We supply jewellery workshops and small gold buyers who now melt with a torch or send metal out. They want an electric furnace for melting gold that stands on the bench, and we expect to sell 3,000 a year.

1. It melts up to 2 kg of fine gold (melting point 1,064 °C) in one charge, ready to pour within 45 minutes of a cold start.
2. The user sets the temperature and the furnace holds it unattended.
3. One person, working with ordinary workshop tongs, gets the melt into an ingot mould.
4. It runs from a 220 V single-phase, 10 A socket through a detachable cord with an IEC 60320 C13 connector.
5. Closed, and without its cord, it takes no more than 300 × 300 mm of bench and 430 mm of height.
6. It weighs at most 10 kg empty, since users lock it away at night.
7. It does not tip on a 10° slope, open or closed.
8. Handles and moving parts survive a 60 N pull or knock.
9. If metal leaks inside the furnace, the whole charge must be caught where it can be recovered.
10. One failed control part must not let the furnace overheat without limit. No finger may reach a live part, and the earth path is at most 0.1 Ω.
11. It does several melts a day in a dusty workshop. Parts that burn out are replaced with hand tools.
12. It is a middle-priced product: sound and repairable, with no money spent on show.

We are a general equipment maker with machining, sheet metal work, welding, presswork and painting in house. Outside suppliers cover castings, mouldings, rubber, technical ceramics, insulation, springs, electronics and standard hardware.

The designer's answer:

**1. What 2 kg of gold asks for**

Molten gold weighs about 17.3 g/cm³, so the charge fills 116 cm³. Melting it takes about 2 × (0.13 × 1,045 + 64) = 400 kJ, which 1,600 W delivers in 250 s. Most of the 45 minutes therefore goes into heating the furnace itself, so the hot section must be small and well insulated.

Induction would heat faster, but it needs power electronics and a cooled coil, which a middle-priced product cannot carry. I choose a resistance coil of 30 Ω: 220² / 30 = 1,613 W at 7.3 A, inside the 10 A socket.

**2. Lift the crucible, not the furnace**

A tilting furnace would make the user tip more than 10 kg of hot equipment on a cord. A lift-out crucible weighs about 2.3 kg full, or 23 N.

- It is graphite, with a 44 mm bore 140 mm deep. That gives 213 cm³, so the melt fills just over half.
- It hangs by a 72 mm collar on a ceramic mouth flange. A 7 mm wide groove in the collar takes the tongs, with a shoulder above it to bear the load.

**3. Hot drum above, cool box below**

Controls beside the drum would have about 114 mm of the 300 mm width, and would stand against a hot wall. Below the drum they get the coolest air.

- The housing is 220 × 240 mm.
- The drum stands on four steatite spacers 8 mm high, on a deck. Pillars hold the deck 17 mm above the housing, so two air gaps separate heat from electronics.
- Air enters through the bottom panel, passes the relay's heat sink and leaves by slots in the sides.
- The bare drum would be a hot wall within reach, so a slotted guard stands 13 mm off it, screwed to the deck. It ends below the top ring's screws, so the ring comes off without it. In 1 mm aluminium it weighs 0.4 kg, against 1.2 kg in steel, and it stays unpainted so that its screws earth it.

**4. Letting the coil see the crucible**

The chamber is an alumina-mullite pot, 88 mm outside and 65 mm inside, which leaves 5 mm round the crucible. A spiral of 1.2 mm FeCrAl wire lies in a helical groove on its outside.

Behind a closed groove floor, all the heat would have to pass through 3.5 mm of ceramic and the wire would run hotter. So 180 holes of 6 mm pierce the floor, 20 in each of nine wraps, and open 26% of the bore there. The groove is 8 mm deep for a 7 mm spiral, and insulation rings close it.

The coil's ends are 3 mm rods. They have six times the wire's section, so they stay cooler on their way down to the terminal block.

**5. Insulation and the stack**

- Three fibre rings give 45.7 mm round the chamber, 37 mm at the rear flat and 29 mm at the corners of the lead notch.
- They stack to 169.2 mm beside a 170 mm chamber, so the flange bears on the chamber and not on fibre.
- A 10 mm felt gasket, squeezed to 7.5 mm under the top ring, takes up scatter. The steel ring never presses directly on the ceramic.

**6. A lid that parks itself**

A loose lid would have to be laid on the bench at red heat. This one is hinged at the rear and stops at 110°, past upright, so its weight holds it open. Folded flat, its centre would lie 208 mm behind the furnace's axis; at 110° it is about 140 mm, which helps against tipping.

The 60 N case at the knob:

- Handle rod, 8 mm, at its inner weld: 60 × 61 / 50.3 = 73 MPa. At the thread relief, 4.6 mm: 60 × 15 / 9.56 = 94 MPa.
- Hinge post, pulled backwards with the lid open. The knob stands 117 mm to one side, so the nearer ear is pulled with 30 + 60 × 117 / 57.5 = 152 N and may take the whole moment of the stop: (152 × 39 + 60 × 95.5) / 167 = 70 MPa.
- Hinge post, pushed sideways with the lid shut: 60 × 39 / 20.8 = 112 MPa across one ear, plus 60 × 104 / 57.5 × 39 / 167 = 25 MPa along it.
- Post screws: 60 × 210 / 64 = about 200 N, nearly all on the upper screw nearer the knob. The drum's 1 mm wall would hold hardly more than one thread, too little to tighten a screw on, so a 3 mm nut plate is tacked inside.

**7. Two guards on one temperature**

A duplex type K thermocouple sits in a blind well under the crucible. One junction feeds the controller, which pulses a solid state relay. The other feeds a separate cut-out that latches open at 1,175 °C, or if its sensor breaks. A relay that fails shorted should therefore still be cut off.

**8. Processes at 3,000 a year**

- Housing, deck, bottom panel: turret punched steel, 1.2 mm, powder coated. One thickness and bend radius; clinch nuts give the threads.
- Guard: punched and folded from 1 mm aluminium, its rear seam welded.
- Drum, its floor, hinge post, hinge leaf, nut plate: laser cut, then rolled or folded as needed. Only small holes in rolled sheet.
- Top ring, lid shell, lid rim: blanked and drawn, side holes pierced afterwards.
- Crucible, handle parts, hinge pin: turned.
- Chamber: slip cast; groove and holes cut before firing, rim ground to length.
- Flange and spacers: pressed and fired. Sleeves and lead tube: extruded and fired.
- Fibre parts: milled from board. Gasket: die cut.
- Heat sink: sawn from an extrusion. Lead rods: cut from wire. Nameplate: laser cut.

**9. Bought parts**

Controller (48 mm bezel), rocker switch, C14 inlet, fuse holder with 10 A fuse, 25 A relay, cut-out, thermocouple, porcelain terminal block, wound heating spiral, ball knob, feet, pillars, grommet, earth lugs, tie mounts, labels and fasteners. The controller opening is 45.3 mm; 70 µm of powder on each edge leaves 45.16 mm, still inside 45 +0.6.

**10. Order of assembly**

1. Weld floor and nut plate into the drum, and handle and hinge leaf to the lid shell. Paint both.
2. Fit the drum's earth wire, then screw the drum to the deck over its spacers.
3. Fit out the housing: nuts, stud, pillars, inlet, fuse holder, cut-out, controller, switch.
4. Pass the earth wire through its grommet, screw down the deck and connect the wire to the stud.
5. Lower the guard over the drum and screw it to the deck. Insert the floor board and screw on the hinge post. Lower in the chamber with its coil, then the insulation rings, flange, gasket and top ring.
6. Turn the furnace over. Fit lead sleeves, terminal block, thermocouple and wiring, with relay and heat sink last. Test the earth and close the bottom.
7. Complete the lid, hang the crucible, pin the lid, then test insulation and fire once empty.

**11. Check against the brief**

1. 2 kg in 45 minutes: capacity met. Time to be tested; I estimate 38 minutes with the controller at 1,150 °C, about 3 of them for the pot's deep foot. At 1,100 °C the top of a full charge may stay at its melting point.
2. Set and held temperature: setting met by the controller; holding it unattended not shown, since tuning is to be tested and item 10 is open.
3. Pouring with tongs: to be tried with ordinary ones, which must open past the 72 mm collar and have jaws under 7 mm thick. The open lid leaves about 60 mm beside the rising crucible.
4. Supply: met, 7.3 A plus the controls.
5. Size: met, 243 × 261 mm over knob, controls and fuse cap, and 411 mm high. Open, the lid reaches about 62 mm behind the housing.
6. Mass: 9.3 kg of 10 as drawn, by calculation; not shown until a furnace with all its changes is weighed.
7. Slope: to be tested, estimated at 19° with the lid open.
8. 60 N: met by handle rod (94 MPa) and hinge post (112 + 25 = 137 MPa) up to about 200 °C, where 304 yields at about 125 MPa and S235 at 170; their temperature must be measured. Lid wall, drum wall, guard, hinge leaf, pin, knob, rocker and welds to be tested. Missed by the furnace as a whole, which is light: roughly 15 N backwards or sideways on the raised knob may tip it. A bench bracket with a quick catch must hold the housing down. With 60 N on that knob, 483 mm up, it takes about (60 × 483 − 91 × 76) / 212 = 104 N at the housing's front edge. Pulled sideways there, it takes (60 × 483 − 91 × 85) / 195 = 109 N at the housing's far side; pulled forwards with the lid shut, (60 × 394 − 91 × 98) / 212 = 69 N at its rear edge. Hook, catch and bench screws have to be worked out for all three, and tested.
9. Leak: room for the charge met, its path to be tested. The pot reaches 20 mm deeper below the crucible than coil and probe need. Without that it would hold 76 cm³ below its lowest hole, about 1.3 kg, and a larger leak would reach the coil. It holds 76 + 2 × 31 = 138 cm³ against 116, and still 130 once the second well in item 10 takes 8. A test must show that a leak from the crucible's side stays out of the holes, and how gold that has set round the well comes out of the pot.
10. Overheating: to be tested for a shorted relay, where I expect the wire near 1,385 °C against its 1,400 °C grade. Mains 10% high may take it past that, so a lower coil load or earlier cut-out has to be worked out. Missed for the probe, since both junctions share it and a probe that reads low misleads controller and cut-out alike. The cut-out needs a probe of its own in a second well. That well lies off centre, nearer the coil, so the 1,175 °C setting, only 25 °C above the controller's, must be tested there in a normal melt and with the relay shorted. Fingers: met, with 4 mm slots and 6 mm chamber holes against a 12 mm test finger. A thin tool could still touch the coil in an empty chamber, and no lid switch prevents it, so the user must switch off first. A lid switch must cut both poles of the coil, from a place cool enough for it. Earth: to be tested; the lid has only its painted hinge as a path, and may need an earth strap.
11. Repair: met; parts that burn out are screwed in or lift out. The coil is welded to its rods, so it is exchanged as a set with rods and chamber, from above, once the rods are freed below. The coil's life may be only about 150 hours, or 200 melts of 45 minutes: weeks, at several a day. That stays open: a longer-lived coil has to be worked out, and the buyer asked what life is needed. Dust can enter by the vents, and its effect is to be tested.
12. Price: not costed; to be worked out for 3,000 a year.

Two more faults stay open. At 1,150 °C the fibre's hot face may peak at 1,265 °C, just over its 1,260 °C grade, and at about 1,300 °C for a few minutes if the mains runs 10% high, so the rings need a 1,400 °C grade. The top ring and the lid stand above the guard and run hot, and at the guard's corners, which are open above and about 55 mm wide, a hand can still reach the drum. The guard's warning label doesn't cure that: the corners need slotted covers. The surface temperatures of guard, top ring and lid have to be tested, and so has the knob's, in the warm air that rises behind the guard. The changes still to come must fit in the 0.7 kg left to the limit.

**12. It can still tip, overheat and bare a live coil**

Six changes that section 11 calls for are not yet in the model that follows: the bench bracket, the cut-out's own probe, the lid switch, the better fibre, the guard's corner covers and a coil that runs cooler and lasts longer. All six hold up its release.

design.py (build123d, millimetres) builds the pieces and their assembly, and ends with product, the parts list, where each made piece names the folder of its shop programs. Its other words: bodies: what moves as one, the first standing still; joins: how the copies of a body hold; joints: a tree, each at 0 in the pose drawn; after: joints that move first; holds_by: the pair that keeps a setting, or hand, or load; lifts_off: kept on by its weight, or free to be pulled out; stops: copies that meet at the end of a range; order: each copy with the way it comes from, and how far; show: about six seconds of the product at work; comes_out: pulls right out; in_place: wound, tied or threaded where it sits; carries: the load of its use; yearly: how many are made in a year; spec: the ratings, loads, sizes and flows of such a product; harnesses: wires and cables with their ends, holds and runs, cut to length. Part 1 of 2:

FILE: design.py
"""Bench furnace for melting gold: 2 kg, 220 V, 1,600 W."""

from math import acos, atan, cos, degrees, hypot, pi, radians, sin, sqrt, tan

from build123d import *


# Housing; places on its walls are (across, up) from the middle of the wall's top edge
SHEET = 1.2
BEND = 2 * SHEET  # outside radius
BOX_W, BOX_H, SIDE_H = 220, 103, 105
BOX_D, LIP = 240, 18  # depth, and the lips that carry the bottom panel
CLEAR = {3: 3.4, 4: 4.5}  # clearance holes for M3 and M4
CLINCH = {3: 4.2, 4: 5.4}  # holes for self-clinching nuts
FIT, LOCK_T = 0.3, 0.5  # play a side between formed pieces; lock washers as tightened
VENT_L, VENT_W, VENT_PITCH = 40, 4, 10
SIDE_VENTS = [(VENT_PITCH * i, -45) for i in range(-6, 7)]
FLOOR_VENTS = [(VENT_PITCH * i, y) for y in (-50, 65) for i in range(-6, 7)]
PANEL_W, PANEL_D = 216, 235
PANEL_SCREWS = [(x, y) for x in (-60, 60) for y in (-109, 109)]
FOOT_D, FOOT_H, FOOT_WEB = 26, 14, 5
FEET = [(x, y) for x in (-85, 85) for y in (-92, 92)]

# Front panel
BEZEL, BEZEL_H, CONTROLLER_AT = 48, 8, (-54, -38)
CONTROLLER_CUT, CONTROLLER_CASE, CONTROLLER_L = 45.3, 44.8, 80  # IEC 61554 cut-out, 45 +0.6 square
DISPLAY, DISPLAYS = (30, 10.5), [(0, 12), (0, -1)]
KEY, KEYS = (8, 6.5), [(10.5 * (i - 1.5), -15) for i in range(4)]
CLAMP_L, PAWL = 10, (10, 1, 3)
CONTROLLER_POSTS = [(x, 8 * i) for x in (-17, 17) for i in range(-2, 3)]  # terminals 1 to 5 for signals, 6 and 7 for mains
SWITCH_AT, SWITCH_BEZEL, ROCKER = (64.5, -48), (26, 31, 2.5), (20, 24)
SWITCH_CUT, SWITCH_L, ROCKER_TILT = (22.2, 28.2), 20, 10  # standard rocker cut-out 22 x 28 and room for the coat
SWITCH_TABS = [(x, y) for y in (0, -9) for x in (-5, 5)]  # live and neutral in, then out
PLATE_AT, PLATE_W, PLATE_H, PLATE_T = (12, -48), 70, 33, 0.8
RIVET_HOLE = 2.3
RIVETS = [(i * (PLATE_W / 2 - 3.5), j * (PLATE_H / 2 - 3.5)) for i in (-1, 1) for j in (-1, 1)]

# Rear wall
INLET_AT, INLET_CUT, INLET_FLANGE, INLET_L = (65, -70), (27.5, 20), 3, 17  # IEC 60320 C14
INLET_SCREWS, INLET_TABS = [(-20, 0), (20, 0)], [(7, -2), (-7, -2), (0, 4)]  # live, neutral, earth
FUSE_AT, FUSE_HOLE, FUSE_L = (72, -38), 12.5, 32  # holder for IEC 60127 fuses 5 x 20
FUSE_KEY = [(0, FUSE_HOLE / 2)]  # notch that keeps the holder from turning
FUSE_TABS = [(0, -3), (0, 3)]  # end contact for the supply, side contact for the load
STUD_AT, STUD_HOLE, LUG_T, LUG_L, LUG_R, NUT_H = (20, -70), 4, 0.8, 16, 2, 3.2
SINK_AT, SINK_W, SINK_H, SINK_L = (-50, -48), 56, 28, 70
SINK_BASE, SINK_FOOT, FIN, FINS = 6, 14, 3, 6
SINK_SCREWS = [(i * (SINK_W + SINK_FOOT) / 2, 0) for i in (-1, 1)]
RELAY, RELAY_BASE, RELAY_SCREWS = (45, 58, 23), 3, [(0, -23.8), (0, 23.8)]  # standard panel relay
RELAY_POSTS = [(x, y) for y in (22, -22) for x in (14, -14)]  # load 1 and 2

# Deck and what passes through it
DECK_W, DECK_EDGE = 210, 12  # wide enough to hold the guard off the drum
DECK_SCREWS = [(x, y) for x in (-86, 86) for y in (-68, 68)]
STANDOFF_FLATS, STANDOFF_H = 8, 17
SPACER_D, SPACER_H, SPACER_BORE = 14, 8, 5
SPACERS = [(x, y) for x in (-55, 55) for y in (-55, 55)]
PROBE_D, PROBE_L, PROBE_HOLE, PROBE_HEAD = 6, 102, 9, (42, 22, 8)
PROBE_SCREWS, PROBE_POSTS = [(-16, 0), (16, 0)], [(x, y) for y in (-5, 5) for x in (-5, 5)]  # + and - for control, then for the limiter
LIMIT_AT, LIMIT, LIMIT_EAR = (20, -58), (64, 44, 26), 3  # temperature limiter, under the housing's top
LIMIT_SCREWS, LIMIT_POSTS = [(-38, 0), (38, 0)], [(-24, 14), (-14, 14)]  # its thermocouple input
LIMIT_TABS = [(x, 14) for x in (0, 12, 24)]  # neutral, live, load
EARTH_AT, LEAD_HOLE = (0, 72), 10
GROMMET_AT, GROMMET_HOLE, GROMMET_BORE = (28, EARTH_AT[1]), 14, 10  # the earth wire's lug passes it
WINDOW_AT, WINDOW, WINDOW_R = (16, EARTH_AT[1]), (44, 24), 5  # opening under the drum's earth screw and wire
MOUNT, MOUNT_EYE, MOUNT_BAR = (9, 6, 5), (3.5, 1.8), 1.2  # tie mounts, which keep the wires off the housing's warm top
MOUNT_EAR, MOUNT_REACH = 2, 8  # each is screwed to it under the deck, beside its wires
TIES = {"front": ((86, -32), 90), "rear": ((86, 14), 90), "block": ((28, 42), 0), "relay": ((-10, 42), 0),  # place and angle, for mains
        "sensor": ((-48, -24), 0), "drive": ((-86, 14), -90)}  # and for signals
MOUNT_SCREWS = [(x - MOUNT_REACH * sin(radians(a)), y + MOUNT_REACH * cos(radians(a))) for (x, y), a in TIES.values()]

# Drum
DRUM_D, DRUM_H, DRUM_T = 184, 215, 1
FLOOR_D, FLOOR_T, FLOOR_UP = DRUM_D - 2 * DRUM_T - 0.4, 2, 1  # the floor stands back for its weld
RING_T, RING_H, RING_R = 0.8, 10, 1.6
RING_D, RING_HOLE = DRUM_D + 2 * (FIT + RING_T), 112
RING_UP, RING_SCREW_DOWN = 2, 6  # top of the ring over the drum's rim; screws under that top
RING_SCREWS = [45 + 90 * i for i in range(4)]
RING_CLEAR, RING_PILOT = 3.8, 2.7  # for 3.5 tapping screws
LABEL_W, LABEL_H, LABEL_Z, FILM = 80, 50, 232, 0.2
DOT_D, DOT_X, DOT_Z = 22, 60, 229

# Guard round the drum, its lower edge level with the deck's
GUARD_T, GUARD_H, GUARD_GAP = 1, 220, 4  # ends below the ring screws; gap round the hinge post
GUARD_W = DECK_W + 2 * (FIT + GUARD_T)
GUARD_SCREWS, GUARD_SCREW_DOWN = (0, 180, 270), 6.5  # at the sides and the front, under the deck's top
GUARD_VENT_UP, GUARD_ROW, GUARD_COLUMNS = 114, 48, 17

# Hot section
FIBRE_D, BOARD_H, TIP_ROOM = DRUM_D - 2 * (DRUM_T + FIT), 30, 4  # floor board, and its pockets over the floor's nuts
FLOOR_NUTS = [*SPACERS, EARTH_AT]
CHAMBER_D, CHAMBER_BORE, CHAMBER_H, CHAMBER_FLOOR = 88, 65, 170, 5  # a pot, whose foot catches the whole charge: 138 cm3 below the lowest hole
WELL_D, WELL_H, WELL_WALL = 15, 50, 2.5  # blind well for the thermocouple
PILOT_H, PILOT_HOLE = 8, WELL_D + 1  # the well's foot centres the chamber in the floor board
SEAT_D, SEAT_H = 74, 4  # rebate in its rim for the flange
TAB, TAB_R, TAB_T = (56, 34), 6, 6  # tabs at its foot and rim, which anchor the terminal rods
WIRE_D, ARBOR_D = 1.2, 4.6  # 22.6 m of FeCrAl at 1.34 ohm/m when hot: 30 ohm, 7.3 A, 1,600 W, 1.9 W/cm2
SPIRAL_D = ARBOR_D + 2 * WIRE_D
WRAPS, COIL_PITCH, COIL_UP = 12, 10.5, 31
GROOVE_R, GROOVE_DEPTH, GROOVE_DRAFT = 3.7, 8, 5  # deeper than the spiral, whose turns take up its growth
GROOVE_ROOT = CHAMBER_D / 2 - GROOVE_DEPTH
PORT_D, PORTS, PORT_WRAPS = 6, 20, range(2, WRAPS - 1)  # holes in each of these wraps, through which the coil shines on the crucible
COIL_R = GROOVE_ROOT + SPIRAL_D / 2
LEAD_D, LEADS = 3, [(49, -10), (49, 10)]  # terminal rods, the coil's cold ends: 6 times the wire's section
LEAD_L = (238, 108)  # the long one grows 2 more than the chamber, and slides in the upper tab
RUN_ANGLE = degrees(atan(LEADS[1][1] / LEADS[1][0]) + acos(COIL_R / hypot(*LEADS[1])))  # where the spiral leaves the groove for each rod
TUBE_D, TUBE_BORE, TUBE_L = 8, 4, 147
SLEEVE_L, SLEEVE_DOWN, SLEEVE_UP, BOARD_HOLE = 43.5, 4.5, 10, 7  # the sleeves reach into terminal block and floor board
BLOCK_AT, BLOCK, BLOCK_GRIP, BLOCK_SCREW_DOWN = (LEADS[0][0], 0), (18, 34, 16), 12, 8  # heater terminal block
BLOCK_POSTS = [(4.5, -11), (4.5, 11)]  # its M4 screws for neutral and live, which face the open bottom
TOP_NUTS = [*PROBE_SCREWS, BLOCK_AT, *[(LIMIT_AT[0] + x, LIMIT_AT[1] + y) for x, y in LIMIT_SCREWS], *MOUNT_SCREWS]
LAYER_T, LAYERS, LAYER_BORE = 56.4, 3, CHAMBER_D + 2  # insulation rings, which close the groove and end below the flange
LEAD_ROOM, LEAD_ROOM_R, LAYER_FLAT = (TAB[0] + 2, 52), 6, 82.2  # their notch for the coil's ends; their and the board's flat, which passes the nut plate
GASKET_BORE, GASKET_T, GASKET_FITTED = 111, 10, 7.5  # thickness as cut, and squeezed 25% between flange and top ring
FLANGE_D, FLANGE_BORE, FLANGE_STEP_D, FLANGE_H, FLANGE_LEAD = 130, 59, 110, 17, 2
SPIGOT_D, SPIGOT_H = SEAT_D - 2, SEAT_H - 1  # centres flange and chamber on each other
CRUCIBLE_D, CRUCIBLE_H, CRUCIBLE_BORE, CRUCIBLE_DEPTH = 55, 155, 44, 140  # 213 cm3
RIM_D, RIM_H, GRIP_D, GRIP_W, GRIP_UP = 72, 22, 60, 7, 7  # collar, and its groove for the tongs
SPOUT_D, SPOUT_DEPTH, CRUCIBLE_EDGE = 12, 4, 1

# Lid
LID_D, LID_H, LID_T, LID_R, LID_TOP = 122, 44, 2, 2, 48
BAND_H, BAND_T, BAND_R = 12, 0.8, 1.6
BAND_D = LID_D + 2 * (FIT + BAND_T)
BAND_HOLE, BAND_UP, LID_VENT = 110, 1, 10
BAND_SCREWS, BAND_SCREW_UP, BAND_CLEAR, BAND_PILOT = (15, 90, 165), 8.5, 3.2, 2.3  # 2.9 tapping screws
LINER_LIP, LINER_EDGE, DISH_D, DISH_H, DISH_R = 108, 2, 90, 26, 4
LINER_D, LINER_SHOULDER, LINER_H = LID_D - 2 * (LID_T + FIT), BAND_UP + BAND_T, LID_TOP - LID_T
NOTCH_D, BOSS_NOTCH, BAND_NOTCH = 16, (60, 25), (63, 12)  # in the liner for boss and screws: radius of the centre, length
HANDLE_DOWN, KNOB_D, KNOB_X = 17.5, 32, 117
BOSS_FLANGE_D, BOSS_FLANGE_H = 14, 2
BOSS_D, BOSS_L, BOSS_HOLE, BOSS_BORE = 12, 5, 12.2, 8.2
ROD_D, KNOB_FLAT = 8, 15
ROD_L = KNOB_X - KNOB_FLAT - LID_D / 2
ROD_THREAD, ROD_END, RELIEF_D, RELIEF_W = 6, 9, 4.6, 2  # M6 for the knob

# Hinge
HINGE_T, HINGE_Y, HINGE_UP, LID_OPEN = 2.5, 104, 24, 110
POST_W, POST_WEB, POST_DOWN, EAR_R = 60, 76, 115, 10
POST_SCREWS = [(a, z) for a in (-9, 9) for z in (12, 64)]  # degrees from the back, height over the post's foot
POST_SLOT = 7.5  # sets the lid flat on the flange
NUT_PLATE_T, NUT_PLATE_ARC = 3, 38
LEAF_UP, PIN_WASHER, SIDE_PLAY = 16, 1.6, 0.5
LEAF_W = POST_W + 2 * (PIN_WASHER + SIDE_PLAY + HINGE_T)
LEAF_TAIL = (LEAF_UP * sin(radians(LID_OPEN)) - EAR_R) / -cos(radians(LID_OPEN))  # meets the post when open
LEAF_FRONT, LEAF_RELIEF = (sqrt((LID_D / 2) ** 2 - (LEAF_W / 2 - i * HINGE_T) ** 2) - HINGE_Y for i in (1, 2))
PIN_D, PIN_HOLE, PIN_L, PIN_EDGE = 6, 6.4, 76, 0.5
CLIP_D, CLIP_W, CLIP_AT = 4, 0.8, LEAF_W / 2 + FIT  # grooves for DIN 6799 4

# Heights over the bench
Z_BOX = FOOT_H + SHEET + BOX_H
Z_CEILING = Z_BOX - SHEET
Z_DECK = Z_BOX + STANDOFF_H + SHEET
Z_GUARD = Z_DECK - DECK_EDGE
Z_FLOOR = Z_DECK + SPACER_H
Z_DRUM = Z_FLOOR - FLOOR_UP
Z_RING = Z_DRUM + DRUM_H + RING_UP
Z_CHAMBER = Z_FLOOR + FLOOR_T + BOARD_H
Z_COIL = Z_CHAMBER + COIL_UP
Z_LEADS = Z_CEILING - BLOCK_GRIP
Z_FLANGE = Z_CHAMBER + CHAMBER_H
Z_GASKET = Z_RING - RING_T - GASKET_FITTED
Z_MOUTH = Z_FLANGE + FLANGE_H
Z_HINGE = Z_MOUTH + HINGE_UP
Z_POST = Z_HINGE - POST_DOWN

UP = (Align.CENTER, Align.CENTER, Align.MIN)
DOWN = (Align.CENTER, Align.CENTER, Align.MAX)
FRONT = Plane.XZ.offset(BOX_D / 2)  # outer face, looking out
REAR = Plane.XZ.offset(SHEET - BOX_D / 2)  # inner face, looking in


def around(at, spots):
    return [(at[0] + x, at[1] + y) for x, y in spots]


def radial(angle, r, z):
    """A place on a round wall, its z pointing outward."""
    return Rot(0, 0, angle) * Pos(r, 0, z) * Rot(0, 90, 0)


def channel(width, leg, t):
    """Section of a sheet bent down at both sides to an inside radius of t."""
    with BuildSketch() as section:
        with Locations((0, -leg)):
            RectangleRounded(width, 2 * leg, 2 * t)
            RectangleRounded(width - 2 * t, 2 * (leg - t), t, mode=Mode.SUBTRACT)
        Rectangle(width, leg, align=(Align.CENTER, Align.MAX), mode=Mode.INTERSECT)
    return section.sketch


def saddle(width, r, corner):
    """Outline of the hinge post, from the drum's curve back."""
    with BuildSketch() as section:
        with Locations((0, EAR_R)):
            Rectangle(width, HINGE_Y / 2, align=(Align.CENTER, Align.MAX))
        with Locations((0, -HINGE_Y)):
            Circle(r, mode=Mode.SUBTRACT)
        fillet(section.vertices().group_by(Axis.Y)[0], corner)
    return section.sketch


def cup(d, h, t, r):
    """A drawn cup, mouth down, with its outer face on z = 0."""
    with BuildPart() as drawn:
        Cylinder(d / 2, h, align=DOWN)
        fillet(drawn.edges().sort_by(Axis.Z)[-1], r + t)
        offset(amount=-t, openings=drawn.faces().sort_by(Axis.Z)[0])
    return drawn.part


def holes(face, spots, d):
    with Locations(face), Locations(*spots):
        Hole(d / 2, BEND)


def make_housing():
    with BuildPart() as housing:
        with BuildSketch(Plane.YZ):  # front, top, rear and lips
            with Locations((0, -BOX_H / 2)):
                RectangleRounded(BOX_D, BOX_H, BEND)
                RectangleRounded(BOX_D - 2 * SHEET, BOX_H - 2 * SHEET, SHEET, mode=Mode.SUBTRACT)
            with Locations((0, -BOX_H)):
                Rectangle(BOX_D - 2 * LIP, 2 * BEND, mode=Mode.SUBTRACT)
        extrude(amount=BOX_W / 2 - BEND, both=True)
        with BuildSketch(Plane.XZ):  # sides, which run on past the front and rear walls' edges
            add(channel(BOX_W, SIDE_H, SHEET))
        extrude(amount=BOX_D / 2 - BEND, both=True)
        with Locations((0, 0, -BEND)), GridLocations(BOX_W - SHEET, 0, 2, 1):
            Box(SHEET, BOX_D, SIDE_H - BEND, align=DOWN)
        with BuildSketch(Plane.YZ), Locations(*SIDE_VENTS):
            SlotOverall(VENT_L, VENT_W, rotation=90)
        extrude(amount=BOX_W, both=True, mode=Mode.SUBTRACT)
        with BuildSketch(FRONT):
            with Locations(CONTROLLER_AT):
                Rectangle(CONTROLLER_CUT, CONTROLLER_CUT)
            with Locations(SWITCH_AT):
                Rectangle(*SWITCH_CUT)
        extrude(amount=-SHEET, mode=Mode.SUBTRACT)
        holes(FRONT, around(PLATE_AT, RIVETS), RIVET_HOLE)
        with BuildSketch(REAR), Locations(INLET_AT):
            Rectangle(*INLET_CUT)
        extrude(amount=-SHEET, mode=Mode.SUBTRACT)
        holes(REAR, around(INLET_AT, INLET_SCREWS), CLINCH[3])
        holes(REAR, [FUSE_AT], FUSE_HOLE)
        holes(REAR, around(FUSE_AT, FUSE_KEY), RIVET_HOLE)
        holes(REAR, [STUD_AT], STUD_HOLE)
        holes(REAR, around(SINK_AT, SINK_SCREWS), CLEAR[4])
        holes(Plane.XY, DECK_SCREWS, CLEAR[3])
        holes(Plane.XY, LEADS, LEAD_HOLE)
        holes(Plane.XY, [(0, 0)], PROBE_HOLE)
        holes(Plane.XY, [GROMMET_AT], GROMMET_HOLE)
        holes(Plane.XY, TOP_NUTS, CLINCH[3])
        holes(Plane.XY.offset(-BOX_H), PANEL_SCREWS, CLINCH[4])
    return housing.part


def make_bottom_panel():
    with BuildPart() as panel:
        with BuildSketch():
            Rectangle(PANEL_W, PANEL_D)
            with Locations(*FLOOR_VENTS):
                SlotOverall(VENT_L, VENT_W, rotation=90, mode=Mode.SUBTRACT)
        extrude(amount=SHEET)
        holes(Plane.XY, PANEL_SCREWS, CLEAR[4])
        holes(Plane.XY, FEET, CLINCH[4])
    return panel.part


def make_deck():
    with BuildPart() as deck:
        for plane in (Plane.XZ, Plane.YZ):
            with BuildSketch(plane):
                add(channel(DECK_W, DECK_EDGE, SHEET))
            extrude(amount=DECK_W / 2 - BEND, both=True)
        with Locations((0, 0, -BEND)), GridLocations(0, DECK_W - SHEET, 1, 2):  # front and rear edges cover the corners
            Box(DECK_W, SHEET, DECK_EDGE - BEND, align=DOWN)
        with BuildSketch(), Locations(WINDOW_AT):
            RectangleRounded(*WINDOW, WINDOW_R)
        extrude(amount=-SHEET, mode=Mode.SUBTRACT)
        holes(Plane.XY, DECK_SCREWS, CLEAR[3])
        holes(Plane.XY, SPACERS, CLEAR[4])
        holes(Plane.XY, LEADS, LEAD_HOLE)
        holes(Plane.XY, [(0, 0)], PROBE_HOLE)
        with Locations(*[radial(a, DECK_W / 2, -GUARD_SCREW_DOWN) for a in GUARD_SCREWS]):
            Hole(RING_PILOT / 2, 2 * SHEET)
    return deck.part


def make_guard():
    with BuildPart() as guard:
        with BuildSketch():
            RectangleRounded(GUARD_W, GUARD_W, 2 * GUARD_T)
            RectangleRounded(GUARD_W - 2 * GUARD_T, GUARD_W - 2 * GUARD_T, GUARD_T, mode=Mode.SUBTRACT)
        extrude(amount=GUARD_H)
        with GridLocations(GUARD_W, GUARD_W, 2, 2):  # its bends stop above the deck's square corners
            Box(6, 6, 2 * (DECK_EDGE + 1), mode=Mode.SUBTRACT)
        with Locations((0, GUARD_W / 2, Z_POST - GUARD_GAP - Z_GUARD)):  # passes the hinge post
            Box(POST_W + 2 * GUARD_GAP, 4 * GUARD_T, GUARD_H, align=UP, mode=Mode.SUBTRACT)
        with BuildSketch(Plane.YZ), Locations((0, GUARD_VENT_UP)), GridLocations(VENT_PITCH, GUARD_ROW, GUARD_COLUMNS, 4):
            SlotOverall(VENT_L, VENT_W, rotation=90)
        extrude(amount=GUARD_W, both=True, mode=Mode.SUBTRACT)
        with BuildSketch(Plane.XZ), Locations((0, GUARD_VENT_UP)), GridLocations(VENT_PITCH, 3 * GUARD_ROW, GUARD_COLUMNS, 2):  # the labels go between
            SlotOverall(VENT_L, VENT_W, rotation=90)
        extrude(amount=GUARD_W, mode=Mode.SUBTRACT)
        with Locations(*[radial(a, GUARD_W / 2, DECK_EDGE - GUARD_SCREW_DOWN) for a in GUARD_SCREWS]):
            Hole(RING_CLEAR / 2, 2 * GUARD_T)
    return guard.part


def make_nameplate():
    with BuildPart() as plate:
        with BuildSketch():
            RectangleRounded(PLATE_W, PLATE_H, 1)
        extrude(amount=PLATE_T)
        holes(Plane.XY, RIVETS, RIVET_HOLE)
    return plate.part


def make_heat_sink():
    with BuildPart() as sink:
        with BuildSketch(Plane.XZ) as section:
            with Locations((0, SINK_H - SINK_BASE / 2)):
                Rectangle(SINK_W, SINK_BASE)
            with Locations((0, SINK_H / 2)), GridLocations((SINK_W - FIN) / (FINS - 1), 0, FINS, 1):
                Rectangle(FIN, SINK_H)
            with Locations((0, SINK_BASE / 2)), Locations(*SINK_SCREWS):
                Rectangle(SINK_FOOT, SINK_BASE)
            fillet(section.vertices(), 1)
        extrude(amount=SINK_L / 2, both=True)
        with Locations(*SINK_SCREWS, *RELAY_SCREWS):
            Hole(4 / 2)
    return sink.part


def make_spacer():
    with BuildPart() as spacer:
        Cylinder(SPACER_D / 2, SPACER_H, align=UP)
        chamfer(spacer.edges().filter_by(GeomType.CIRCLE), 0.5)
        Hole(SPACER_BORE / 2)
    return spacer.part


def make_drum():
    with BuildPart() as drum:
        Cylinder(DRUM_D / 2, DRUM_H, align=UP)
        Hole(DRUM_D / 2 - DRUM_T)
        with Locations(*[radial(a, DRUM_D / 2, DRUM_H + RING_UP - RING_SCREW_DOWN) for a in RING_SCREWS]):
            Hole(RING_PILOT / 2, 2 * DRUM_T)
        with Locations(*[radial(90 + a, DRUM_D / 2, Z_POST - Z_DRUM + z) for a, z in POST_SCREWS]):
            Hole(CLEAR[4] / 2, 2 * DRUM_T)
    return drum.part


def make_drum_floor():
    with BuildPart() as floor:
        Cylinder(FLOOR_D / 2, FLOOR_T, align=UP)
        holes(Plane.XY, [(0, 0)], PROBE_HOLE)
        holes(Plane.XY, LEADS, LEAD_HOLE)
        holes(Plane.XY, FLOOR_NUTS, CLINCH[4])
    return floor.part


def make_top_ring():
    with BuildPart() as ring:
        add(cup(RING_D, RING_H, RING_T, RING_R))
        Hole(RING_HOLE / 2)
        with Locations(*[radial(a, RING_D / 2, -RING_SCREW_DOWN) for a in RING_SCREWS]):
            Hole(RING_CLEAR / 2, 2 * RING_T)
    return ring.part


def make_floor_board():
    with BuildPart() as board:
        Cylinder(FIBRE_D / 2, BOARD_H, align=UP)
        split(bisect_by=Plane.XZ.offset(-LAYER_FLAT))
        Hole(PILOT_HOLE / 2)
        with Locations(*LEADS):
            Hole(BOARD_HOLE / 2)
            Hole(LEAD_HOLE / 2, SLEEVE_UP)
        with Locations(*FLOOR_NUTS):
            Hole(LEAD_HOLE / 2, TIP_ROOM)
    return board.part


def make_chamber():
    apex, out = GROOVE_ROOT + GROOVE_R - GROOVE_R / sin(radians(GROOVE_DRAFT)), CHAMBER_D / 2 + 1
    half = (out - apex) * tan(radians(GROOVE_DRAFT))
    with BuildPart() as groove:
        with BuildSketch(Plane.XZ) as section:
            Polygon((apex, 0), (out, -half), (out, half), align=None)
            fillet(section.vertices().sort_by(Axis.X)[0], GROOVE_R)
        sweep(path=Helix(COIL_PITCH, COIL_PITCH, COIL_R, mode=Mode.PRIVATE), is_frenet=True)
    with BuildPart() as chamber:
        Cylinder(CHAMBER_D / 2, CHAMBER_H, align=UP, rotation=(0, 0, 180))
        with Locations(*[(0, 0, COIL_UP + COIL_PITCH * i) for i in range(WRAPS)]):
            add(groove.part, mode=Mode.SUBTRACT)
        with BuildSketch(Plane.XY, Plane.XY.offset(CHAMBER_H - TAB_T)):
            RectangleRounded(*TAB, TAB_R, align=(Align.MIN, Align.CENTER))
            with Locations(*LEADS):
                Circle(TUBE_BORE / 2, mode=Mode.SUBTRACT)
        extrude(amount=TAB_T)
        with Locations((0, 0, CHAMBER_H)):
            CounterBoreHole(CHAMBER_BORE / 2, SEAT_D / 2, SEAT_H, CHAMBER_H - CHAMBER_FLOOR)
        with Locations((0, 0, -PILOT_H)):
            Cylinder(WELL_D / 2, PILOT_H + WELL_H, align=UP)
            Hole(WELL_D / 2 - WELL_WALL, PILOT_H + WELL_H - WELL_WALL)
        fillet(chamber.edges().filter_by(GeomType.CIRCLE).filter_by_position(Axis.Z, CHAMBER_FLOOR, CHAMBER_FLOOR), WELL_WALL)
        fillet(chamber.edges().filter_by(GeomType.CIRCLE).filter_by_position(Axis.Z, WELL_H, WELL_H), WELL_WALL)
        chamfer(chamber.edges().group_by(Axis.Z)[0], 0.8)
        turns = [wrap + (i + 0.5) / PORTS for wrap in PORT_WRAPS for i in range(PORTS)]
        with Locations(*[radial(360 * turn, GROOVE_ROOT, COIL_UP + COIL_PITCH * turn) for turn in turns]):
            Hole(PORT_D / 2, GROOVE_DEPTH / 2)
    return chamber.part


def make_long_lead():
    return make_round(LEAD_D, LEAD_L[0])


def make_short_lead():
    return make_round(LEAD_D, LEAD_L[1])


def make_lead_tube():
    return make_round(TUBE_D, TUBE_L, TUBE_BORE)


def make_lead_sleeve():
    return make_round(TUBE_D, SLEEVE_L, TUBE_BORE)


def make_insulation_ring():
    with BuildPart() as ring:
        with BuildSketch():
            Circle(FIBRE_D / 2)
            Circle(LAYER_BORE / 2, mode=Mode.SUBTRACT)
            RectangleRounded(*LEAD_ROOM, LEAD_ROOM_R, align=(Align.MIN, Align.CENTER), mode=Mode.SUBTRACT)
            split(bisect_by=Plane.XZ.offset(-LAYER_FLAT))
        extrude(amount=LAYER_T)
    return ring.part


def make_gasket():
    with BuildPart() as gasket:
        Cylinder(FIBRE_D / 2, GASKET_T, align=UP)
        Hole(GASKET_BORE / 2)
    return gasket.part


def make_mouth_flange():
    with BuildPart() as flange:
        Cylinder(FLANGE_D / 2, Z_GASKET - Z_FLANGE, align=UP)
        Cylinder(FLANGE_STEP_D / 2, FLANGE_H, align=UP)
        Cylinder(SPIGOT_D / 2, SPIGOT_H, align=DOWN)
        Hole(FLANGE_BORE / 2)
        bore, rim = flange.faces().sort_by(Axis.Z)[-1].edges().sort_by(SortBy.RADIUS)
        chamfer(rim, 1)
        chamfer(bore, FLANGE_LEAD)
    return flange.part


def make_crucible():
    with BuildPart() as crucible:
        Cylinder(CRUCIBLE_D / 2, CRUCIBLE_H - RIM_H, align=DOWN)
        Cylinder(RIM_D / 2, RIM_H, align=UP)
        chamfer([crucible.edges().sort_by(Axis.Z)[i] for i in (0, -1)], CRUCIBLE_EDGE)
        with BuildSketch(Plane.XY.offset(GRIP_UP)):
            Circle(RIM_D / 2)
            Circle(GRIP_D / 2, mode=Mode.SUBTRACT)
        extrude(amount=GRIP_W, mode=Mode.SUBTRACT)
        with Locations((0, 0, RIM_H)):
            Hole(CRUCIBLE_BORE / 2, CRUCIBLE_DEPTH)
        with Locations(radial(180, 0, RIM_H - SPOUT_DEPTH + SPOUT_D / 2)):
            Cylinder(SPOUT_D / 2, RIM_D, align=UP, mode=Mode.SUBTRACT)
    return crucible.part


def make_lid_shell():
    with BuildPart() as shell:
        add(cup(LID_D, LID_H, LID_T, LID_R))
        Hole(LID_VENT / 2)
        with Locations(radial(0, LID_D / 2, -HANDLE_DOWN)):
            Hole(BOSS_HOLE / 2, 2 * LID_T)
        with Locations(*[radial(a, LID_D / 2, BAND_SCREW_UP - LID_TOP) for a in BAND_SCREWS]):
            Hole(BAND_PILOT / 2, 2 * LID_T)
    return shell.part


def make_lid_rim():
    with BuildPart() as rim:
        add(cup(BAND_D, BAND_H, BAND_T, BAND_R))
        Hole(BAND_HOLE / 2)
        with Locations(*[radial(-a, BAND_D / 2, BAND_UP - BAND_SCREW_UP) for a in BAND_SCREWS]):
            Hole(BAND_CLEAR / 2, 2 * BAND_T)
    return rim.part


def make_lid_liner():
    with BuildPart() as liner:
        with Locations((0, 0, LINER_SHOULDER)):
            Cylinder(LINER_D / 2, LINER_H - LINER_SHOULDER, align=UP)
        chamfer(liner.edges().sort_by(Axis.Z)[-1], LINER_EDGE)
        Cylinder(LINER_LIP / 2, LINER_SHOULDER, align=UP)
        Hole(DISH_D / 2, DISH_H)
        fillet(liner.edges().filter_by_position(Axis.Z, DISH_H, DISH_H), DISH_R)
        Hole(LID_VENT / 2)
        with Locations((BOSS_NOTCH[0], 0, LINER_H)):
            Hole(NOTCH_D / 2, BOSS_NOTCH[1])
        with Locations(*[Rot(0, 0, a) * Pos(BAND_NOTCH[0], 0) for a in BAND_SCREWS]):
            Hole(NOTCH_D / 2, BAND_NOTCH[1])
    return liner.part


def make_handle_boss():
    with BuildPart() as boss:
        Cylinder(BOSS_FLANGE_D / 2, BOSS_FLANGE_H, align=UP)
        chamfer(boss.edges().sort_by(Axis.Z)[-1], BOSS_FLANGE_H / 2)
        Cylinder(BOSS_D / 2, BOSS_L, align=DOWN)
        Hole(BOSS_BORE / 2)
    return boss.part


def make_handle_rod():
    with BuildPart() as rod:
        with Locations((0, 0, -BOSS_L)):
            Cylinder(ROD_D / 2, BOSS_L + ROD_L, align=UP)
        Cylinder(RELIEF_D / 2, ROD_L + RELIEF_W, align=UP)
        with Locations((0, 0, ROD_L + RELIEF_W)):
            Cylinder(ROD_THREAD / 2, ROD_END - RELIEF_W, align=UP)
        chamfer(rod.edges().sort_by(Axis.Z)[-1], (ROD_THREAD - RELIEF_D) / 2)
    return rod.part


def make_hinge_post():  # its origin lies on the pin
    with BuildPart() as post:
        with BuildSketch(Plane.XY.offset(-POST_DOWN)):
            add(saddle(POST_W, DRUM_D / 2, 2 * HINGE_T))
            add(saddle(POST_W - 2 * HINGE_T, DRUM_D / 2 + HINGE_T, HINGE_T), mode=Mode.SUBTRACT)
        extrude(amount=POST_WEB)
        for x in (-POST_W / 2, POST_W / 2 - HINGE_T):
            with BuildSketch(Plane.YZ.offset(x)):
                Rectangle(2 * EAR_R, POST_DOWN, align=(Align.CENTER, Align.MAX))
                Circle(EAR_R)
                Circle(PIN_HOLE / 2, mode=Mode.SUBTRACT)
            extrude(amount=HINGE_T)
        with BuildSketch(*[Pos(0, -HINGE_Y) * radial(90 + a, DRUM_D / 2, z - POST_DOWN) for a, z in POST_SCREWS]):
            SlotOverall(POST_SLOT, CLEAR[4])
        extrude(amount=2 * HINGE_T, both=True, mode=Mode.SUBTRACT)
    return post.part


def make_nut_plate():
    r = DRUM_D / 2 - DRUM_T
    with BuildPart() as plate:
        Cylinder(r, POST_WEB, arc_size=NUT_PLATE_ARC, align=None, rotation=(0, 0, -NUT_PLATE_ARC / 2))
        Hole(r - NUT_PLATE_T, POST_WEB)
        with Locations(*[radial(a, r, z) for a, z in POST_SCREWS]):
            Hole(4 / 2, 2 * NUT_PLATE_T)
    return plate.part


def make_hinge_leaf():  # its origin lies on the pin
    with BuildPart() as leaf:
        with BuildSketch(Plane.XZ.offset(-LEAF_TAIL)), Locations((0, LEAF_UP + HINGE_T)):
            add(channel(LEAF_W, LEAF_UP + HINGE_T + EAR_R, HINGE_T))
        extrude(amount=LEAF_TAIL - LEAF_FRONT)
        fillet(leaf.edges().filter_by(Axis.X).group_by(Axis.Z)[0].group_by(Axis.Y)[-1], EAR_R)
        with Locations((0, -HINGE_Y)):
            Hole(LID_D / 2, LID_H)
        with Locations((0, LEAF_RELIEF, LEAF_UP)):  # the bends stop short of the lid
            Box(LEAF_W, LID_D, 2 * HINGE_T, align=(Align.CENTER, Align.MAX, Align.CENTER), mode=Mode.SUBTRACT)
        with Locations(Plane.YZ):
            Hole(PIN_HOLE / 2)
    return leaf.part


def make_hinge_pin():
    with BuildPart() as pin:
        Cylinder(PIN_D / 2, PIN_L / 2, align=UP)
        chamfer(pin.edges().sort_by(Axis.Z)[-1], PIN_EDGE)
        with BuildSketch(Plane.XY.offset(CLIP_AT)):
            Circle(PIN_D / 2)
            Circle(CLIP_D / 2, mode=Mode.SUBTRACT)
        extrude(amount=CLIP_W, mode=Mode.SUBTRACT)
        mirror(about=Plane.XY)
    return pin.part


# Bought parts
BLADE, BLADE_SEAT = (6.3, 0.8, 10), 8  # IEC 61210 quick-connect tab, and how high on it a receptacle seats
PAD, TERMINAL_HEAD = 1, 2  # heights of a screw terminal's plate and head


def terminal(d):
    """A screw terminal, its head drawn down on a lug."""
    with BuildPart() as screw:
        Cylinder(d, PAD, align=UP)
        with Locations((0, 0, PAD + LUG_T)):
            add(make_screw(d, LUG_T, 2 * d, TERMINAL_HEAD))
    return screw.part


def make_controller():
    with BuildPart() as case:
        Box(BEZEL, BEZEL, BEZEL_H, align=UP)
        fillet(case.edges().filter_by(Axis.Z), 1)
        with Locations((0, 0, BEZEL_H)):
            Box(BEZEL - 2, BEZEL - 2, 1, mode=Mode.SUBTRACT)
            with Locations(*DISPLAYS):
                Box(*DISPLAY, 2, align=DOWN, mode=Mode.SUBTRACT)
            with Locations((-19, 4)), GridLocations(0, 6.5, 1, 4):  # status lamps
                Box(3, 1.5, 1, align=DOWN, mode=Mode.SUBTRACT)
        with BuildSketch(Plane.XY.offset(BEZEL_H - 1)), Locations(*KEYS):
            RectangleRounded(*KEY, 1.5)
        extrude(amount=2.5)
        Box(CONTROLLER_CASE, CONTROLLER_CASE, CONTROLLER_L, align=DOWN)
        with Locations((0, 0, -SHEET - CLAMP_L)), GridLocations(0, CONTROLLER_CASE, 1, 2):
            Box(*PAWL, align=UP, mode=Mode.SUBTRACT)
        with Locations((0, 0, -CONTROLLER_L)), Locations(*CONTROLLER_POSTS):
            add(FLIP * terminal(3))
    return case.part


def make_display():
    with BuildPart() as display:
        Box(*DISPLAY, 1.3, align=UP)
    return display.part


def make_controller_clamp():
    with BuildPart() as clamp:
        Box(BEZEL + 1, BEZEL + 1, CLAMP_L, align=DOWN)
        Box(CONTROLLER_CASE, CONTROLLER_CASE, CLAMP_L, align=DOWN, mode=Mode.SUBTRACT)
        with Locations((0, 0, -CLAMP_L)), GridLocations(0, CONTROLLER_CASE, 1, 2):
            Box(*PAWL, align=UP)
    return clamp.part


def make_switch():
    w, h = (size - 0.4 for size in SWITCH_CUT)
    with BuildPart() as switch:
        Box(*SWITCH_BEZEL, align=UP)
        chamfer(switch.edges().group_by(Axis.Z)[-1], 1)
        Box(w, h, SWITCH_L, align=DOWN)
        with BuildSketch(Plane.YZ):  # barbs behind the panel
            Polygon((-h / 2 - 0.8, -SHEET), (-h / 2, -6), (h / 2, -6), (h / 2 + 0.8, -SHEET), align=None)
        extrude(amount=4, both=True)
        Box(ROCKER[0] + 0.4, ROCKER[1] + 1, 12, mode=Mode.SUBTRACT)
        with Locations(Plane.YZ):
            Cylinder(1, w)
        with Locations((0, 0, -SWITCH_L)), Locations(*SWITCH_TABS):
            Box(*BLADE, align=DOWN)
    return switch.part


def make_rocker():
    w, h = ROCKER
    with BuildPart() as rocker:
        with BuildSketch(Plane.YZ):
            with BuildLine():
                Polyline((h / 2 - 1, 6), (h / 2, 0), (0, -3), (-h / 2, 0), (1 - h / 2, 6))
                ThreePointArc((1 - h / 2, 6), (0, 4.5), (h / 2 - 1, 6))
            make_face()
            Circle(1.05, mode=Mode.SUBTRACT)
        extrude(amount=w / 2, both=True)
    return rocker.part


def make_inlet():
    with BuildPart() as inlet:
        with BuildSketch():
            RectangleRounded(50, 23, 6)
        extrude(amount=-INLET_FLANGE)
        Box(INLET_CUT[0] - 0.4, INLET_CUT[1] - 0.4, INLET_L, align=UP)
        with BuildSketch(Plane.XY.offset(-INLET_FLANGE)) as mouth:
            Rectangle(24.5, 16.5)
            chamfer(mouth.vertices().group_by(Axis.Y)[-1], 4.5)
            with Locations(*INLET_TABS):
                Rectangle(2, 4, mode=Mode.SUBTRACT)
        extrude(amount=INLET_L, mode=Mode.SUBTRACT)
        with Locations((0, 0, INLET_L)), Locations(*INLET_TABS):
            Box(*BLADE, align=UP)
        with Locations(*INLET_SCREWS):
            Hole(CLEAR[3] / 2)
    return inlet.part


def make_fuse_holder():
    with BuildPart() as holder:
        Cylinder(8, 3, align=DOWN)
        Cylinder(6, 11, align=DOWN)
        Cylinder(6, 10, align=UP)
        Cylinder(5, FUSE_L, align=UP)
        with Locations(*FUSE_KEY):
            Cylinder(0.9, 1, align=UP)
        with Locations((0, 0, FUSE_L)), Locations(*FUSE_TABS):
            Box(*BLADE, align=UP)
    return holder.part


def make_relay():
    with BuildPart() as relay:
        Box(*RELAY, align=UP)
        with Locations((0, 0, RELAY_BASE)), Locations(*RELAY_SCREWS):
            Box(11, 12, RELAY[2], align=UP, mode=Mode.SUBTRACT)
            Hole(CLEAR[4] / 2)
        with Locations((0, 0, RELAY[2])), Locations(*RELAY_POSTS):
            add(terminal(4))
    return relay.part


def make_heating_coil():
    start, height = COIL_PITCH * RUN_ANGLE / 360, COIL_PITCH * (WRAPS - 2 * RUN_ANGLE / 360)
    run = sqrt(hypot(*LEADS[1]) ** 2 - COIL_R ** 2)
    with BuildPart() as coil:
        with BuildLine(mode=Mode.PRIVATE) as line:
            wraps = [Helix(COIL_PITCH, min(COIL_PITCH, height - COIL_PITCH * i), COIL_R, center=(0, 0, start + COIL_PITCH * i)) for i in range(WRAPS)]
            Line(wraps[0] @ 0 - (wraps[0] % 0) * run, wraps[0] @ 0)
            Line(wraps[-1] @ 1, wraps[-1] @ 1 + (wraps[-1] % 1) * run)
        path = line.wire().rotate(Axis.Z, RUN_ANGLE)
        with BuildSketch(path ^ 0):
            Circle(SPIRAL_D / 2)
            Circle(ARBOR_D / 2, mode=Mode.SUBTRACT)
        sweep(path=path)
        with Locations(*LEADS):
            Hole(LEAD_D / 2)
    return coil.part


def make_thermocouple():
    with BuildPart() as probe:
        Cylinder(PROBE_D / 2, PROBE_L, align=UP)
        fillet(probe.edges().sort_by(Axis.Z)[-1], 2)
        Box(*PROBE_HEAD, align=DOWN)
        with Locations(*PROBE_SCREWS):
            Hole(CLEAR[3] / 2)
        with Locations((0, 0, -PROBE_HEAD[2])), Locations(*PROBE_POSTS):
            add(FLIP * terminal(3))
    return probe.part


def make_limiter():
    with BuildPart() as limit:
        Box(*LIMIT, align=DOWN)
        with Locations(*LIMIT_SCREWS):
            Box(12, 14, LIMIT_EAR, align=DOWN)
            Hole(CLEAR[3] / 2)
        with Locations((0, 0, -LIMIT[2])):
            with Locations(*LIMIT_TABS):
                Box(*BLADE, align=DOWN)
            with Locations(*LIMIT_POSTS):
                add(FLIP * terminal(3))
    return limit.part


def make_terminal_block():
    with BuildPart() as block:
        Box(*BLOCK, align=DOWN)
        Hole(CLEAR[3] / 2)
        with Locations(*[(0, y) for x, y in LEADS]):
            Hole(TUBE_D / 2 + FIT, SLEEVE_DOWN)  # takes the sleeve's end
            with Locations((0, 0, -SLEEVE_DOWN)):  # takes the terminal rod
                CounterSinkHole(LEAD_D / 2 + 0.1, LEAD_D / 2 + 1, BLOCK_GRIP + 2 - SLEEVE_DOWN)
            with Locations(radial(180, 0, -BLOCK_SCREW_DOWN)):
                Cylinder(3 / 2, BLOCK[0], align=UP, mode=Mode.SUBTRACT)
        with Locations((0, 0, -BLOCK[2])), Locations(*BLOCK_POSTS):
            add(FLIP * terminal(4))
    return block.part


def make_lug():
    with BuildPart() as lug:
        Cylinder(4, LUG_T, align=UP)
        with Locations((LUG_L / 2, 0)):
            Box(LUG_L, 3, LUG_T, align=UP)
        with Locations(radial(0, LUG_L, LUG_R)):
            Cylinder(LUG_R, LUG_L / 2, align=DOWN)
        Hole(4.3 / 2)
    return lug.part


def make_grommet():
    with BuildPart() as grommet:
        Cylinder(GROMMET_HOLE / 2, SHEET)
        with Locations((0, 0, SHEET / 2)):
            Cylinder(GROMMET_HOLE / 2 + 2, 2, align=UP)
        with Locations((0, 0, -SHEET / 2)):  # tapered lip, pushed through the sheet
            Cone(GROMMET_HOLE / 2 - 0.5, GROMMET_HOLE / 2 + 0.8, 3, align=DOWN)
        Hole(GROMMET_BORE / 2)
    return grommet.part


def make_tie_mount():
    with BuildPart() as mount:
        with BuildSketch(), Locations((0, MOUNT_REACH)):
            Circle(MOUNT[0] / 2)
            Rectangle(MOUNT[0], MOUNT_REACH, align=(Align.CENTER, Align.MAX))
            Circle(CLEAR[3] / 2, mode=Mode.SUBTRACT)
        extrude(amount=-MOUNT_EAR)
        Box(*MOUNT, align=DOWN)
        with Locations((0, 0, MOUNT_BAR - MOUNT[2])):  # the tie passes over the bar
            Box(MOUNT_EYE[0], MOUNT[1], MOUNT_EYE[1], align=UP, mode=Mode.SUBTRACT)
    return mount.part


def make_foot():
    with BuildPart() as foot:
        Cone(FOOT_D / 2 - 2, FOOT_D / 2, FOOT_H, align=UP)
        fillet(foot.edges().sort_by(Axis.Z)[0], 2)
        Hole(5, FOOT_H - FOOT_WEB)
        Hole(CLEAR[4] / 2)
    return foot.part


def make_knob():
    with BuildPart() as knob:
        Sphere(KNOB_D / 2)
        split(bisect_by=Plane.XY.offset(-KNOB_FLAT))
        with Locations((0, 0, -KNOB_FLAT)):
            Hole(ROD_THREAD / 2, ROD_END + 3)
    return knob.part


def make_warning_label():
    with BuildPart() as label:
        Box(LABEL_W, LABEL_H, FILM, align=UP)
    return label.part


def make_voltage_dot():
    return make_round(DOT_D, FILM)


def make_screw(d, length, head_d, head_h, point=0):
    """Pan head with a cross recess."""
    with BuildPart() as screw:
        Cylinder(head_d / 2, head_h, align=UP)
        fillet(screw.edges().sort_by(Axis.Z)[-1], head_h / 2)
        with Locations((0, 0, head_h), Pos(0, 0, head_h) * Rot(0, 0, 90)):
            Box(d, d / 5, head_h, mode=Mode.SUBTRACT)
        Cylinder(d / 2, length - point, align=DOWN)
        if point:
            with Locations((0, 0, -length)):
                Cone(d / 10, d / 2, point, align=UP)
    return screw.part


def make_set_screw():  # M3 x 6
    with BuildPart() as screw:
        Cylinder(3 / 2, 6, align=DOWN)
        with BuildSketch():
            RegularPolygon(1.5 / 2, 6, major_radius=False)
        extrude(amount=-2, mode=Mode.SUBTRACT)
    return screw.part


def make_nut(thread, flats, h):
    with BuildPart() as nut:
        with BuildSketch():
            RegularPolygon(flats / 2, 6, major_radius=False)
            Circle(thread / 2, mode=Mode.SUBTRACT)
        extrude(amount=h)
    return nut.part


def make_clinch_nut(thread, d, h):
    with BuildPart() as nut:
        Cylinder(d / 2, h, align=UP)
        Cylinder(CLINCH[thread] / 2, 0.9, align=DOWN)
        Hole(thread / 2)
    return nut.part


def make_round(d, h, bore=0):
    """A washer, stud, rod or tube."""
    with BuildPart() as part:
        Cylinder(d / 2, h, align=UP)
        if bore:
            Hole(bore / 2)
    return part.part


def make_rivet():
    with BuildPart() as rivet:
        Cylinder(1, PLATE_T + SHEET, align=DOWN)
        with Locations(Pos(0, 0, 0), Pos(0, 0, -PLATE_T - SHEET) * Rot(180, 0, 0)):
            Cone(1.75, 0.8, 1.2, align=UP)
    return rivet.part


def make_clip():
    with BuildPart() as clip:
        Cylinder(4.5, 0.7, align=UP)
        Hole(CLIP_D / 2)
        Box(3.4, 5, 0.7, align=(Align.CENTER, Align.MIN, Align.MIN), mode=Mode.SUBTRACT)
    return clip.part


# Places
FLIP = Rot(180, 0, 0)
ON_FRONT, ON_REAR = (Pos(0, 0, Z_BOX) * wall.location for wall in (FRONT, REAR))
AT_CONTROLLER, AT_SWITCH, AT_PLATE = (ON_FRONT * Pos(*at) for at in (CONTROLLER_AT, SWITCH_AT, PLATE_AT))
AT_INLET, AT_FUSE = (ON_REAR * Pos(*at, -SHEET) for at in (INLET_AT, FUSE_AT))
AT_STUD, AT_SINK = (ON_REAR * Pos(*at) for at in (STUD_AT, SINK_AT))
AT_RELAY = AT_SINK * Pos(0, 0, SINK_H)
AT_PROBE, AT_BLOCK, AT_LIMIT = Pos(0, 0, Z_CEILING), Pos(*BLOCK_AT, Z_CEILING), Pos(*LIMIT_AT, Z_CEILING)
AT_EARTH = Pos(*EARTH_AT, Z_FLOOR) * FLIP
AT_LUGS = [AT_STUD * Rot(0, 0, 45), AT_STUD * Pos(0, 0, LUG_T + LOCK_T + NUT_H) * Rot(0, 0, 105), AT_EARTH]
AT_HANDLE = radial(0, LID_D / 2, Z_MOUTH + LID_TOP - HANDLE_DOWN)
ON_GUARD = Plane.XZ.offset(GUARD_W / 2).location  # its front, with heights over the bench
AT_HINGE = Pos(0, HINGE_Y, Z_HINGE)
AT_PIN = AT_HINGE * Rot(0, 90, 0)
SEATS = {  # of the serrated washers, which lock their screws and cut through the coat to earth each panel
    "panel": [Pos(*at, FOOT_H) * FLIP for at in PANEL_SCREWS],
    "sink": [AT_SINK * Pos(*at, -SHEET) * FLIP for at in SINK_SCREWS],
    "drum": [Pos(*at, Z_DECK - SHEET) * FLIP for at in SPACERS],
    "post": [radial(90 + a, DRUM_D / 2 + HINGE_T, Z_POST + z) for a, z in POST_SCREWS],
    "stud": [at * Pos(0, 0, LUG_T) for at in AT_LUGS[:2]],
    "earth": [AT_EARTH * Pos(0, 0, LUG_T)],
}
ON_LOCK = Pos(0, 0, LOCK_T)

if __name__ == "__main__":
    m3 = {length: make_screw(3, length, 5.6, 2.4) for length in (6, 8, 12, 20)}
    m4 = {length: make_screw(4, length, 8, 3.1) for length in (6, 8, 10, 14)}
    ring_screw, rim_screw = make_screw(3.5, 6.5, 6.6, 2.9, 2.8), make_screw(2.9, 6.5, 5.5, 2.4, 2.3)
    nut, clinch3, clinch4 = make_nut(4, 7, NUT_H), make_clinch_nut(3, 6.3, 1.5), make_clinch_nut(4, 7.9, 2)
    lock = make_round(8, LOCK_T, 4.3)
    standoff, rivet, lug, foot = make_nut(3, STANDOFF_FLATS, STANDOFF_H), make_rivet(), make_lug(), make_foot()
    spacer, sleeve, layer = make_spacer(), make_lead_sleeve(), make_insulation_ring()
    display, clip, pin_washer = make_display(), make_clip(), make_round(12, PIN_WASHER, 6.4)
    tie_mount = make_tie_mount()
    assembly = Compound(children=[
        Pos(0, 0, Z_BOX) * make_housing(),  # Housing-1
        Pos(0, 0, FOOT_H) * make_bottom_panel(),  # Bottom panel-1
        *[Pos(*at) * foot for at in FEET],  # Foot
        *[Pos(*at, FOOT_H - FOOT_WEB) * FLIP * m4[10] for at in FEET],  # Foot screw
        *[Pos(*at, FOOT_H + SHEET) * clinch4 for at in FEET],  # Foot nut
        *[at * ON_LOCK * m4[6] for at in SEATS["panel"]],  # Panel screw
        *[Pos(*at, FOOT_H + 2 * SHEET) * clinch4 for at in PANEL_SCREWS],  # Panel nut
        *[at * lock for seats in SEATS.values() for at in seats],  # Lock washer
        AT_PLATE * make_nameplate(),  # Nameplate-1
        *[AT_PLATE * Pos(*at, PLATE_T) * rivet for at in RIVETS],  # Rivet
        AT_CONTROLLER * make_controller(),  # Controller-1
        *[AT_CONTROLLER * Pos(*at, BEZEL_H - 2) * display for at in DISPLAYS],  # LED display
        AT_CONTROLLER * Pos(0, 0, -SHEET) * make_controller_clamp(),  # Controller clamp-1
        AT_SWITCH * make_switch(),  # Switch-1
        AT_SWITCH * Rot(-ROCKER_TILT, 0, 0) * make_rocker(),  # Rocker-1
        AT_INLET * make_inlet(),  # Mains inlet-1
        *[AT_INLET * Pos(*at, -INLET_FLANGE) * FLIP * m3[6] for at in INLET_SCREWS],  # Inlet screw
        *[AT_INLET * Pos(*at, SHEET) * clinch3 for at in INLET_SCREWS],  # Inlet nut
        AT_FUSE * make_fuse_holder(),  # Fuse holder-1
        AT_FUSE * Pos(0, 0, SHEET) * make_nut(12, 15, 4),  # Holder nut-1
        AT_STUD * Pos(0, 0, -SHEET) * make_round(STUD_HOLE, 12),  # Earth stud-1
        *[at * lug for at in AT_LUGS],  # Earth lug
        *[at * ON_LOCK * nut for at in SEATS["stud"]],  # Earth nut

        SEATS["earth"][0] * ON_LOCK * m4[6],  # Earth screw-1
        AT_SINK * make_heat_sink(),  # Heat sink-1
        *[at * ON_LOCK * m4[8] for at in SEATS["sink"]],  # Sink screw
        AT_RELAY * make_relay(),  # Relay-1
        *[AT_RELAY * Pos(*at, RELAY_BASE) * m4[10] for at in RELAY_SCREWS],  # Relay screw
        AT_BLOCK * make_terminal_block(),  # Terminal block-1
        AT_BLOCK * Pos(0, 0, -BLOCK[2]) * FLIP * m3[20],  # Block screw-1
        *[Pos(*at) * radial(180, LEAD_D / 2 + 6, Z_CEILING - BLOCK_SCREW_DOWN) * make_set_screw() for at in LEADS],  # Tail screw
        AT_PROBE * make_thermocouple(),  # Thermocouple-1
        *[AT_PROBE * Pos(*at, -PROBE_HEAD[2]) * FLIP * m3[12] for at in PROBE_SCREWS],  # Probe screw
        AT_LIMIT * make_limiter(),  # Thermal cut-out-1
        *[AT_LIMIT * Pos(*at, -LIMIT_EAR) * FLIP * m3[8] for at in LIMIT_SCREWS],  # Limit screw
        *[Pos(*at, Z_BOX) * clinch3 for at in TOP_NUTS],  # Top nut
        Pos(*GROMMET_AT, Z_BOX - SHEET / 2) * make_grommet(),  # Grommet-1
        *[Pos(*at, Z_CEILING) * Rot(0, 0, angle) * tie_mount for at, angle in TIES.values()],  # Tie mount
        *[Pos(*at, Z_CEILING - MOUNT_EAR) * FLIP * m3[6] for at in MOUNT_SCREWS],  # Mount screw
        *[Pos(*at, Z_BOX) * standoff for at in DECK_SCREWS],  # Standoff
        *[Pos(*at, Z_CEILING) * FLIP * m3[8] for at in DECK_SCREWS],  # Standoff screw
        Pos(0, 0, Z_DECK) * make_deck(),  # Deck-1
        *[Pos(*at, Z_DECK) * m3[8] for at in DECK_SCREWS],  # Deck screw
        *[Pos(*at, Z_DECK) * spacer for at in SPACERS],  # Spacer
        *[Pos(*at, Z_CEILING - SLEEVE_DOWN) * sleeve for at in LEADS],  # Lead sleeve
        *[at * ON_LOCK * m4[14] for at in SEATS["drum"]],  # Drum screw
        Pos(0, 0, Z_DRUM) * make_drum(),  # Drum-1
        Pos(0, 0, Z_FLOOR) * make_drum_floor(),  # Drum floor-1
        *[Pos(*at, Z_FLOOR + FLOOR_T) * clinch4 for at in FLOOR_NUTS],  # Floor nut
        Pos(0, 0, Z_FLOOR + FLOOR_T) * make_floor_board(),  # Floor board-1
        Pos(0, 0, Z_CHAMBER) * make_chamber(),  # Chamber-1
        Pos(0, 0, Z_COIL) * make_heating_coil(),  # Heating coil-1
        Pos(*LEADS[0], Z_LEADS) * make_long_lead(),  # Long lead-1
        Pos(*LEADS[1], Z_LEADS) * make_short_lead(),  # Short lead-1
        Pos(*LEADS[0], Z_CHAMBER + TAB_T) * make_lead_tube(),  # Lead tube-1
        *[Pos(0, 0, Z_CHAMBER + i * LAYER_T) * layer for i in range(LAYERS)],  # Insulation ring
        Pos(0, 0, Z_GASKET + GASKET_FITTED - GASKET_T) * make_gasket(),  # Gasket-1
        Pos(0, 0, Z_FLANGE) * make_mouth_flange(),  # Mouth flange-1
        Pos(0, 0, Z_RING) * make_top_ring(),  # Top ring-1
